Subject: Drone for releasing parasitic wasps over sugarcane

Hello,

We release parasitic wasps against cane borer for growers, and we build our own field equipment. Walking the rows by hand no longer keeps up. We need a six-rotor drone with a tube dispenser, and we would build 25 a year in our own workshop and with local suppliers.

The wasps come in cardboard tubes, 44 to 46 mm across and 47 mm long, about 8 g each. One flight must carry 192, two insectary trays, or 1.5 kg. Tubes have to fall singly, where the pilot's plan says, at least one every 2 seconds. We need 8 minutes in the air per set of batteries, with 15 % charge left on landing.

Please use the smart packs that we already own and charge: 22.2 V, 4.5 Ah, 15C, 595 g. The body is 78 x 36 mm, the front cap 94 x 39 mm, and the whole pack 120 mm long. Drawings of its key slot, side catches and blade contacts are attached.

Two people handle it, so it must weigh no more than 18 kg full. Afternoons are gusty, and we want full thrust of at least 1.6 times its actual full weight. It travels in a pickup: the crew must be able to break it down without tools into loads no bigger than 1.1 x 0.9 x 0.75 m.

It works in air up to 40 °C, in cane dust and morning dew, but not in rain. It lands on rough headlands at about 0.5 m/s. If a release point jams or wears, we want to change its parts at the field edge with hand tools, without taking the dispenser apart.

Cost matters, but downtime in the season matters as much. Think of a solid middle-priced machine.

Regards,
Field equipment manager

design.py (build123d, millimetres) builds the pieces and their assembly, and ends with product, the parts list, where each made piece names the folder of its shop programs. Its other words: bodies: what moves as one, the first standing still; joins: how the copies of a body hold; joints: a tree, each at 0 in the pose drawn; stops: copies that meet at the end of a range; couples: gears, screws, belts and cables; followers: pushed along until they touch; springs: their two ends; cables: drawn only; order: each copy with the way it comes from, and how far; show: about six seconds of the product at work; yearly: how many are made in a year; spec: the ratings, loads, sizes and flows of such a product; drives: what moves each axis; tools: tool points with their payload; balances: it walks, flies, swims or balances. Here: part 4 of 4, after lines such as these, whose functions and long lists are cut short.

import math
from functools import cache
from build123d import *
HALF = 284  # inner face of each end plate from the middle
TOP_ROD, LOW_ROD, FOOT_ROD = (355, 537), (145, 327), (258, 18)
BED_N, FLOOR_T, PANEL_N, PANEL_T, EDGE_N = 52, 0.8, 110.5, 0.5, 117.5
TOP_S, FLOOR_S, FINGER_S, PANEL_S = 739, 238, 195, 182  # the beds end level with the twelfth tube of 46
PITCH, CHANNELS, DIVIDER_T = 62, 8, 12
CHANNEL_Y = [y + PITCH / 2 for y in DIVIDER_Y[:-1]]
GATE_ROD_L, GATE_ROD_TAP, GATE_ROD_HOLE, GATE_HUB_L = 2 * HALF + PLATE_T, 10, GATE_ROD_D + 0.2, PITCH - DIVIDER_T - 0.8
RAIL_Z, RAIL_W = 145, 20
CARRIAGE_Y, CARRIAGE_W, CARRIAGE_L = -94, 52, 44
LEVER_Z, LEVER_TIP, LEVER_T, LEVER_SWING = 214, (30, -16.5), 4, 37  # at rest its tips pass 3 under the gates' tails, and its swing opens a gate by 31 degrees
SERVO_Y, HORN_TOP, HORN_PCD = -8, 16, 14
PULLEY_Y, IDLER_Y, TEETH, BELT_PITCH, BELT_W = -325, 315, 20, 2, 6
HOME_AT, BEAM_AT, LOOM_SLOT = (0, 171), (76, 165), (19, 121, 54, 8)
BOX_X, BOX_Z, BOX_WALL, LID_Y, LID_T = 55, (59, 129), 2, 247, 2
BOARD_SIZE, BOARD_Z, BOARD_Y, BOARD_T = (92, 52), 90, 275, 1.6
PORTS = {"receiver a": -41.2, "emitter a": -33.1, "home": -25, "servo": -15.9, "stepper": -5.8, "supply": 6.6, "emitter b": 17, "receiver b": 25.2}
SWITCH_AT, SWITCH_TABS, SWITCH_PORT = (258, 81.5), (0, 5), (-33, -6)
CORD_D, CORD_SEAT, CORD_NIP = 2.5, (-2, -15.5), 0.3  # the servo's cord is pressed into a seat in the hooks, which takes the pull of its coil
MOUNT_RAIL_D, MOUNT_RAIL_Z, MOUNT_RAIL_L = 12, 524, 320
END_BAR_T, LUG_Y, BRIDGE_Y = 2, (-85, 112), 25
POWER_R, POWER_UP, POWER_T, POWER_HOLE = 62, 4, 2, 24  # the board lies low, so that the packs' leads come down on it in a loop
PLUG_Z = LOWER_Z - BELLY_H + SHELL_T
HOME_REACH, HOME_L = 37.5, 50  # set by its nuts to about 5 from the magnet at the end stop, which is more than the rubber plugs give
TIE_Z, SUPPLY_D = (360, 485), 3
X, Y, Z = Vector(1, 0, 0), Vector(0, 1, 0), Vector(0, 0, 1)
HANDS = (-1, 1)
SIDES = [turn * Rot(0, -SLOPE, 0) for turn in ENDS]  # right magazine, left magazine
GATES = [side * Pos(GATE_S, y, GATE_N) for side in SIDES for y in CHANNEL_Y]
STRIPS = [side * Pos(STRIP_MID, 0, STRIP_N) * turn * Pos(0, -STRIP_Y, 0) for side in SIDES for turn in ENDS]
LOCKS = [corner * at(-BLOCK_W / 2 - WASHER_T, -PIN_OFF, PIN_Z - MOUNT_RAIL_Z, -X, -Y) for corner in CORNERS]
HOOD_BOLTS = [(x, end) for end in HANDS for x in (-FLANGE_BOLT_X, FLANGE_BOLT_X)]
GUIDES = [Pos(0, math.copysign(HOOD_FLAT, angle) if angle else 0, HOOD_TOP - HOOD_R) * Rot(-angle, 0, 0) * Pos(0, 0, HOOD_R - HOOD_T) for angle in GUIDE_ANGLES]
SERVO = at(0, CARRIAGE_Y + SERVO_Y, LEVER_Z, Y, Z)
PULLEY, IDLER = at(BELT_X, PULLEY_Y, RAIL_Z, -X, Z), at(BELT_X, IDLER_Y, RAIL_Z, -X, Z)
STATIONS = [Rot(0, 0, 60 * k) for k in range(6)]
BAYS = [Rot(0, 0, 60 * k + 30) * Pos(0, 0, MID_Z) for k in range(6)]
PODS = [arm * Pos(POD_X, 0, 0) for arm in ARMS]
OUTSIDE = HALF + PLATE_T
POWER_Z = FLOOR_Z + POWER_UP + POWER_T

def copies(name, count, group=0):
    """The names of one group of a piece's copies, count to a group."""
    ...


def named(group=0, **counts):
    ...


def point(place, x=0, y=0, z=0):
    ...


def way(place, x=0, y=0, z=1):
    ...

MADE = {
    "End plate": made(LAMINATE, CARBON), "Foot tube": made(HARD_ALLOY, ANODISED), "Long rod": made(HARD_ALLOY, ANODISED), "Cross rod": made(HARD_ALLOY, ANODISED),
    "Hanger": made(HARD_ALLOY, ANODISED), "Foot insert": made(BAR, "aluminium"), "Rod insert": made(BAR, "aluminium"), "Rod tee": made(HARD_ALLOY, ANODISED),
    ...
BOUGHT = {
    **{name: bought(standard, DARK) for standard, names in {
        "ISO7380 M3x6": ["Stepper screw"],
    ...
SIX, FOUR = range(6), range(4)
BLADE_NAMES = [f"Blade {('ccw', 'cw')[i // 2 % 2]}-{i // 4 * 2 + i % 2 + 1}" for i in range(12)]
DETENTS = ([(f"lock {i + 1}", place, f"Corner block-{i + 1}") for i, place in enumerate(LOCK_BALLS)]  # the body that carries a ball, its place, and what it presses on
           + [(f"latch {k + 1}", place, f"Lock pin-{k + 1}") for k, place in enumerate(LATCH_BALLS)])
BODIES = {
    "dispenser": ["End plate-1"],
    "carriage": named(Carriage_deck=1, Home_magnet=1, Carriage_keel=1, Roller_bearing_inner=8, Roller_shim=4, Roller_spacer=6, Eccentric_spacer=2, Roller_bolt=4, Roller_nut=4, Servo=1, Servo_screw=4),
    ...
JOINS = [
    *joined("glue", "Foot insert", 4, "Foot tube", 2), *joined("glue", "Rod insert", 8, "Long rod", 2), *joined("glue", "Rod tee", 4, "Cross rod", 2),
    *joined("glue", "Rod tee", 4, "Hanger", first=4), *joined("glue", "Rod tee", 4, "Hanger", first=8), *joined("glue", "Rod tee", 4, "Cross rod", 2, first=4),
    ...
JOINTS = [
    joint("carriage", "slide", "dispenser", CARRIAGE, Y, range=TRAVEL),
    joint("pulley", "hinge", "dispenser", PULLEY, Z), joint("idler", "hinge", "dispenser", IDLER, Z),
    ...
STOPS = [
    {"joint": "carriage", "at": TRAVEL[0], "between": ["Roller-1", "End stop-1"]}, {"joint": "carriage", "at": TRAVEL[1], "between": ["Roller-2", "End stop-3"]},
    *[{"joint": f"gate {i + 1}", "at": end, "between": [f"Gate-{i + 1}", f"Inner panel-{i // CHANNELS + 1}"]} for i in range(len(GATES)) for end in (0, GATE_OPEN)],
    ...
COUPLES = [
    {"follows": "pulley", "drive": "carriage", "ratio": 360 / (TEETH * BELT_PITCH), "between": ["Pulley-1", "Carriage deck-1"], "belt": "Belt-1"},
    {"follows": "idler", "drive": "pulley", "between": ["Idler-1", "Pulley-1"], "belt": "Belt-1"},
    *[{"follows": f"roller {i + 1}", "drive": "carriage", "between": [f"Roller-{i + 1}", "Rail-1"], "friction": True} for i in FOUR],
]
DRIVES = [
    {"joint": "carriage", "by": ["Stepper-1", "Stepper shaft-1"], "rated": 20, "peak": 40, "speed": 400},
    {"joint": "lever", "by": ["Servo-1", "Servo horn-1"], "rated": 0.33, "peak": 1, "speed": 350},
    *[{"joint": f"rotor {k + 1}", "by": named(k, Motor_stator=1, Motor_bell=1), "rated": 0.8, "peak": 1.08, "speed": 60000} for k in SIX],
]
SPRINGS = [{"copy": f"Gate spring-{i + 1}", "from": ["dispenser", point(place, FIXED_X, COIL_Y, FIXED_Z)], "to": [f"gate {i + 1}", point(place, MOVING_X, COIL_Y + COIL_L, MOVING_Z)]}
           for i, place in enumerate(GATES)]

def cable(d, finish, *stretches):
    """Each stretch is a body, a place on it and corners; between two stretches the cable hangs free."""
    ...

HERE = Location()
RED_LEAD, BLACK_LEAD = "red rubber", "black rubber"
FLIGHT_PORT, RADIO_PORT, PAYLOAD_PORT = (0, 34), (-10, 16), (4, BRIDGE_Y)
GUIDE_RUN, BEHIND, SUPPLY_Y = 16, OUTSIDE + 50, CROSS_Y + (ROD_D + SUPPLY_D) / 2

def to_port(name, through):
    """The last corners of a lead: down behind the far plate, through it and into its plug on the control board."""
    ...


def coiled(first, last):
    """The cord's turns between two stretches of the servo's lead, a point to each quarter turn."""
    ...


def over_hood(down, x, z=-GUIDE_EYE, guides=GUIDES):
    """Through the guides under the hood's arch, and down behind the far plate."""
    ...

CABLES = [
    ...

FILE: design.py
    cable(3, BLACK_LEAD, ("aircraft", HERE, (*PAYLOAD_PORT, POWER_Z - POWER_T - 3), (*PAYLOAD_PORT, PLUG_Z + 3))),
    cable(SUPPLY_D, BLACK_LEAD, ("dispenser", HERE, (0, BRIDGE_Y, MOUNT_RAIL_Z - 4), (0, BRIDGE_Y, 509), (60, BRIDGE_Y, 509), (60, 110, 509), (100, SUPPLY_Y, 509), (LOW_ROD[0], SUPPLY_Y, 509),
                                 (LOW_ROD[0], SUPPLY_Y, 348), (88, 140, 283), (6.5, 128, 324), *over_hood(-1, 6.5, guides=GUIDES[3:]), *to_port("supply", -1))),
    cable(3, BLACK_LEAD, ("dispenser", HERE, (38, PULLEY_Y, RAIL_Z + 21.15), (38, PULLEY_Y, 200), *over_hood(PORTS["stepper"], 3), *to_port("stepper", PORTS["stepper"]))),
    cable(2.5, BLACK_LEAD, ("dispenser", HERE, (HOME_AT[0], HOME_REACH - HALF - HOME_L, HOME_AT[1]), (HOME_AT[0], -315, HOME_AT[1]), *over_hood(PORTS["home"], -6), *to_port("home", PORTS["home"]))),
    *[cable(1.6, BLACK_LEAD, ("dispenser", HERE, (hand * BEAM_AT[0], -OUTSIDE, BEAM_AT[1]), (hand * BEAM_AT[0], -OUTSIDE - 10, BEAM_AT[1]), *over_hood(through, hand * 10), *to_port(name, through)))
      for hand, name, through in ((-1, "emitter a", PORTS["emitter a"]), (1, "emitter b", 2.2))],
    *[cable(1.6, BLACK_LEAD, ("dispenser", HERE, (hand * BEAM_AT[0], OUTSIDE, BEAM_AT[1]), (hand * BEAM_AT[0], BEHIND, BEAM_AT[1]), (through, BEHIND, BEAM_AT[1]), *to_port(name, through)))
      for hand, name, through in ((-1, "receiver a", PORTS["receiver a"]), (1, "receiver b", 5.5))],
    coiled(cable(CORD_D, BLACK_LEAD, ("dispenser", HERE, *reversed([*over_hood(PORTS["servo"], *CORD_SEAT, GUIDES[2:]), *to_port("servo", PORTS["servo"])]))),
           cable(CORD_D, BLACK_LEAD, ("carriage", SERVO, (16, 0, -22), (10.1, 0, -22)))),
    *[cable(1.4, RED_LEAD, ("dispenser", HERE, (16.5 - BOX_X, SWITCH_AT[0], SWITCH_AT[1] + tab), (SWITCH_PORT[0], SWITCH_AT[0], SWITCH_AT[1] + tab), (SWITCH_PORT[0], BOARD_Y - 5, BOARD_Z + SWITCH_PORT[1] + v)))
      for tab, v in zip(SWITCH_TABS, (-1.25, 1.25))],
]


def put(names, direction=None, travel=30, place=HERE, **more):
    """A step of assembly; direction is in the coordinates of place."""
    step = {"put": [names] if isinstance(names, str) else names, **more}
    return {**step, "from": way(place, *direction), "travel": travel} if direction else step


def group(name, *steps):
    return {"group": name, "steps": list(steps)}


def detent(i):
    return named(i, Detent_body=1, Detent_ball=1)


def plugged_tube(tube_name, plugs, direction):
    return group(tube_name.lower(), put(tube_name), *[put(plug, hand * direction, 20) for plug, hand in zip(plugs, HANDS)])


def magazine_steps(m):
    side, gates = SIDES[m], range(m * CHANNELS, (m + 1) * CHANNELS)
    return [*[group(f"gate {i + 1}", put(f"Gate-{i + 1}"), put(f"Gate spring-{i + 1}", -Y, 15, side)) for i in gates],
            group(f"magazine {m + 1}", put(f"Floor-{m + 1}"), put(copies("Stiffener", 2, m), -Z, 20, side),
                  put(f"Gate frame right-{m + 1}", -Z, 20, side), put(f"Gate frame left-{m + 1}", -Z, 20, side),
                  put(copies("Gate frame screw", 6, m), Z, 20, side), put(copies("Gate frame nut", 6, m), -Z, 15, side), put(copies("Divider", CHANNELS + 1, m), Z, 20, side),
                  put(f"Inner panel-{m + 1}", Z, 40, side), put(f"Stiffener-{m + 5}", Z, 20, side),  # their glue cures before the springs load it
                  *[put(f"@gate {i + 1}", -X, 70, side) for i in gates], put(f"Gate rod-{m + 1}", Y, GATE_ROD_L, side))]


def arm_steps(k):
    pod, station, n = PODS[k], STATIONS[k], k + 1
    return [group(f"root {n}", put(f"Arm root-{n}"), *[put(name, hand * Y, 10, pod) for name, hand in zip(copies("Hinge bush", 2, k), HANDS)], put(f"Lock pin-{n}", Z, 20)),
            group(f"pod {n}", put(f"Motor pod-{n}"), put(named(k, Motor_base=1, Motor_stator=1, Motor_bearing=2, Motor_bell=1), Z, 20, pod),
                  put(copies("Deck sleeve", 4, k), -Z, 30, pod), put(copies("Motor screw", 4, k), -Z, 30, pod),
                  put(f"Speed controller-{n}", -Z, 30, pod), put(f"Pod lens-{n}", X, 10, pod), put(f"Pod cover-{n}", -Z, 20, pod), put(copies("Pod screw", 2, k), -Z, 20, pod)),
            group(f"arm {n}", put(f"@root {n}"), put(f"Arm tube-{n}", X, 50, pod), *[put(name, hand * Y, 15, pod) for name, hand in zip(copies("Arm rivet", 2, k), HANDS)],
                  put(f"@pod {n}", X, 50, pod), put(copies("Pod rivet", 2, k), Z, 15, pod), put(copies("Clamp screw", 2, k), Y, 30, pod), put(copies("Clamp nut", 2, k), -Y, 20, pod)),
            group(f"propeller {n}", put(f"Prop hub-{n}"), put(BLADE_NAMES[2 * k:2 * k + 2], Z, 15, pod), put(copies("Blade washer", 2, k), Z, 10, pod),
                  put(f"Hub cap-{n}", Z, 10, pod), put(copies("Blade screw", 2, k), Z, 15, pod)),
            group(f"latch {n}", put(f"Arm latch-{n}"), put(f"Latch insert-{n}", Z, 15), put(detent(len(LOCKS) + k), Z, 15)),
            group(f"bay {n}", put(f"Battery bay-{n}"), put(f"Battery socket-{n}", X, 110, BAYS[k]))]


def hang_arm(k):
    station, n = STATIONS[k], k + 1
    return [put(f"@arm {n}", X, 40, station), put(f"Hinge pin-{n}", -Y, 55, station), put(copies("Hinge clip", 2, k), -Z, 10)]


def ends(name, count):
    """A piece's copies at the near end and at the far end, where they alternate."""
    return copies(name, count)[::2], copies(name, count)[1::2]


ORDER = [
    *[plugged_tube(f"Foot tube-{i + 1}", copies("Foot insert", 2, i), Y) for i in range(2)],
    *[plugged_tube(f"Long rod-{i + 1}", copies("Rod insert", 2, i), Y) for i in FOUR],
    *[plugged_tube(f"Hanger-{i + 1}", [f"Rod tee-{i + 9}", f"Rod tee-{i + 5}"], Z) for i in FOUR],
    group("mount", put("Plug bridge-1"), put("Socket pad-1", Z), put("Payload socket-1", Z), put(copies("Mount rail", 2), -Y, 200), put(copies("Bridge rivet", 2), Z, 15),
          *[put(copies(piece, 2, i), hand * Y, travel) for piece, travel in (("Mount lug", 90), ("Corner block", 50), ("Rail insert", 20)) for i, hand in enumerate(HANDS)],
          *[put(copies(piece, count, i), hand * Y, 15) for piece, count in (("End bar", 1), ("End bar screw", 2)) for i, hand in enumerate(HANDS)]),
    # The glue of the cage cures between the end plates, with the long rods pushed home against them and the aircraft's posts in their sockets
    group("cage", put("@mount"), put(copies("Cross rod", 2), X, 450), *[put(names, hand * X, 220) for names, hand in zip(ends("@hanger", 4), HANDS)],
          *[put(names, hand * X, 20) for names, hand in zip(ends("Rod tee", 4), HANDS)], put(copies("@long rod", 4), Y, 450)),
    *magazine_steps(0), *magazine_steps(1),
    *[group(f"roller {i + 1}", put(f"Roller-{i + 1}"), put(named(2 * i, Roller_bearing_inner=1, Roller_bearing_outer=1), -Z, 15), put(f"Roller shim-{i + 1}", Z, 15),
            put(named(2 * i + 1, Roller_bearing_inner=1, Roller_bearing_outer=1), Z, 15)) for i in FOUR],
    group("carriage", put("Carriage deck-1"), put("Home magnet-1", -Y, 15), put(copies("Roller bolt", 4), Z, 60), put(copies("Roller spacer", 4), -Z, 50), put([f"@roller {i + 1}" for i in FOUR], -Z, 40),
          put(["Roller spacer-5", "Roller spacer-6", *copies("Eccentric spacer", 2)], -Z, 40), put("Carriage keel-1", -Z, 20), put(copies("Roller nut", 4), -Z, 15),
          put(["Servo-1", "Servo horn-1"], Y, 40), put(copies("Servo screw", 4), Y, 20), put("Trip lever-1", Y, 10), put(copies("Lever screw", 2), Y, 15)),
    group("rail", put("Rail-1"), put("@carriage", -Y, 230), put(copies("End stop", 2), -Y, 40), put(copies("End stop", 2, 1), Y, 70), put(copies("Slot nut", 2), -Y), put(copies("Slot nut", 2, 1), Y, 50),
          *[put(names, hand * X, 15) for piece in ("Rail bracket", "Slot screw") for names, hand in zip(ends(piece, 4), HANDS)]),
    group("control box", put("Control box-1"), put("Control board-1", -Y, 40), put(copies("Board screw", 4), -Y, 40), put("Power switch-1", -X, 20), put("Control lid-1", -Y, 10),
          put(copies("Lid screw", 4), -Y, 15), put(copies("Light pipe", 3), -Y, 20)),
    *[group(f"hood block {i + 1}", put(f"Hood block-{i + 1}"), put(f"Hood insert-{i + 1}", -end * Y, 15)) for i, (_, end) in enumerate(HOOD_BOLTS)],
    group("hood", put("Hood skin-1"), put(copies("Cable guide", len(GUIDES)), -Z), put("Hood side-1", X), put("Hood side-2", -X), put(["@hood block 1", "@hood block 3"], X), put(["@hood block 2", "@hood block 4"], -X)),
    *[step for k in SIX for step in arm_steps(k)],
    *[group(f"spare rail {i + 1}", put(f"Spare rail-{i + 1}"), *[put(f"{piece}-{i + 2 * j + 1}", hand * Y, 60) for piece in ("Rail ring", "Tube cap") for j, hand in enumerate(HANDS)]) for i in range(2)],
    *[group(f"lock {i + 1}", put(f"Cam lock-{i + 1}"), put(detent(i), Z, 15, place), put(f"Lock washer-{i + 1}", -Z, 25, place)) for i, place in enumerate(LOCKS)],
    group("belly cover", put("Belly cover-1"), put("Payload plug-1", Z, 45)), group("top cover", put("Top cover-1"), put("Satellite receiver-1", -Z, 45)),
    group("aircraft", put("Lower plate-1"), put(copies("Board spacer", 4), Z), put(copies("Spacer screw", 4), -Z), put(copies("Belly nut", 4), Z), put("Radio-1", -Z), put("@belly cover", -Z), put(copies("Belly screw", 4), -Z, 40),
          put(["@spare rail 1", "@spare rail 2"], -Z), put(copies("Ring screw", 4), Z), put("Power board-1", Z), put(copies("Standoff", 4), Z),
          put(copies("Hinge bracket", 6), Z), put(copies("Lower screw", 24), -Z), put(copies("Post stud", 4), -Z), put(copies("Post", 4), -Z),
          *[step for k in SIX for step in hang_arm(k)], put([f"@bay {k + 1}" for k in SIX], Z, 60), put("Upper plate-1", Z), put(named(Upper_screw=12, Bay_screw=12, Standoff_screw=4), Z),
          put([f"@latch {k + 1}" for k in SIX], Z), put(copies("Latch washer", 6), Z), put(copies("Latch pivot", 6), Z), put(copies("Latch screw", 6), Z),
          put("Flight controller-1", Z), put("@top cover", Z, 50), put(copies("Cover screw", 3), Z, 50)),

    put("End plate-1"), put(["@foot tube-1", "@foot tube-2"], Y), put(ends("Foot screw", 4)[0], -Y), put("@cage", Y), put(ends("Rod screw", 8)[0], -Y),
    put(["@magazine 1", "@magazine 2"], Y), put("Gate rod screw-1", -Y), put("@rail", Y), put("Stepper bracket-1", -Y), put(copies("Near rail bolt", 4), path=[[0, 20, 0], [0, 0, -70], [400, 0, 0]]),
    put(copies("Rail nut", 4), -Y, 15), put(["Stepper-1", "Stepper shaft-1"], X), put(copies("Stepper screw", 4), -X, 15), put("Pulley-1", -X), put("Pulley screw-1", Z, 10), put("Pulley screw-2", Y, 10, PULLEY),
    put("@control box", Y, 50), put("End plate-2", Y), put(ends("Foot screw", 4)[1] + ends("Rod screw", 8)[1] + ["Gate rod screw-2"], Y),
    put(copies("Box bolt", 2), -Y), put(copies("Box nut", 2), Y), put("Idler bracket-1", Y), put(copies("Far rail bolt", 4), path=[[0, -60, 0], [0, 0, -70], [400, 0, 0]]), put(copies("Rail nut", 4, 1), Y, 15),
    *[step for i, place in enumerate(STRIPS) for step in (put(f"Edge strip-{i + 1}", -Y, 30, place), put(copies("Side rivet", 4, i), -Y, 15, place), put(copies("Floor rivet", 4, i), -Z, 15, place))],
    put(["Idler-1", "Idler sleeve-1"], -X), put("Idler bolt-1", -X), put("Idler nut-1", X, 15),
    put("Belt-1", in_place="threaded"),  # it is laid in the carriage's jaws before that goes on the rail, and only looped over its pulleys here
    put("Loom grommet-1", Y, 10), put("Home sensor-1", -Y, 55), put("Sensor nut-1", Y, 40), put("Sensor nut-2", -Y, 20), put(copies("Beam emitter", 2), Y, 18), put(copies("Beam receiver", 2), -Y, 18),
    put("@hood", path=[[0, 0, 150], [0, -900, 0]]), put(copies("Hood bolt", 2), Y), put(copies("Hood bolt", 2, 1), -Y),
    *[put(name, in_place="tied") for name in copies("Cable tie", len(TIE_Z))],
    put("@aircraft", Z, 60), *[put(f"@lock {i + 1}", path=[way(place, 0, 0, 30), [0, 0, -60], [0, -500, 0]]) for i, place in enumerate(LOCKS)],
    *[put(f"Lock clip-{i + 1}", path=[way(place, 25, 0, 0), way(place, 0, 0, -20), [0, 0, -60], [0, -500, 0]]) for i, place in enumerate(LOCKS)],
    *[step for k in SIX for step in (put(f"@propeller {k + 1}", Z, 15, PODS[k]), put(copies("Hub screw", 2, k), Z, 20, PODS[k]), put(f"Battery-{k + 1}", X, 110, BAYS[k]))],
]


def flight(turns, **moves):
    return {**{f"rotor {k + 1}": (-1) ** k * 360 * turns for k in SIX}, **moves}


def under(channel):
    return CHANNEL_Y[channel] - SERVO_Y - HORN_TOP - LEVER_T / 2 - CARRIAGE_Y


SHOW = [{"move": flight(turns, **moves), "seconds": seconds, "steady": True} for turns, seconds, moves in (
    (2, 1, {"carriage": under(1)}), (3, 0.5, {"lever": -LEVER_SWING}), (4, 0.5, {"lever": 0}), (7, 1.5, {"carriage": under(6)}),
    (8, 0.5, {"lever": LEVER_SWING}), (9, 0.5, {"lever": 0}), (10, 0.5, {"carriage": under(4)}), (11, 0.5, {"lever": -LEVER_SWING}), (12, 0.5, {"lever": 0}))]

product = {
    "name": "Biological control dispensing hexacopter",
    "yearly": 25,
    "pieces": {**{name: {"folder": name.lower().replace(" ", "_"), **piece} for name, piece in MADE.items()}, **BOUGHT},
    "bodies": BODIES, "joins": JOINS, "joints": JOINTS, "stops": STOPS, "couples": COUPLES, "drives": DRIVES, "springs": SPRINGS,
    "followers": [*[{"joint": f"gate {i + 1}", "between": [f"Gate-{i + 1}", "Trip lever-1"], "toward": -1} for i in range(len(GATES))],
                  *[{"joint": f"detent {i + 1}", "between": [f"Detent ball-{i + 1}", seat], "toward": -1} for i, (*_, seat) in enumerate(DETENTS)]],
    "tools": [{"on": f"Floor-{m + 1}", "at": point(side, (FLOOR_S + TOP_S) / 2, 0, BED_N), "payload_kg": 0.75} for m, side in enumerate(SIDES)],  # 96 tubes in each magazine
    "balances": True,
    "cables": CABLES, "order": ORDER, "show": SHOW,
    "spec": {"grams": 14900,  # an estimate: 8.6 kg for the aircraft with its packs and 6.3 kg for the empty dispenser
             "volts": 44.4, "mates": [["Stepper bracket-1", "NEMA 17"]]},
}
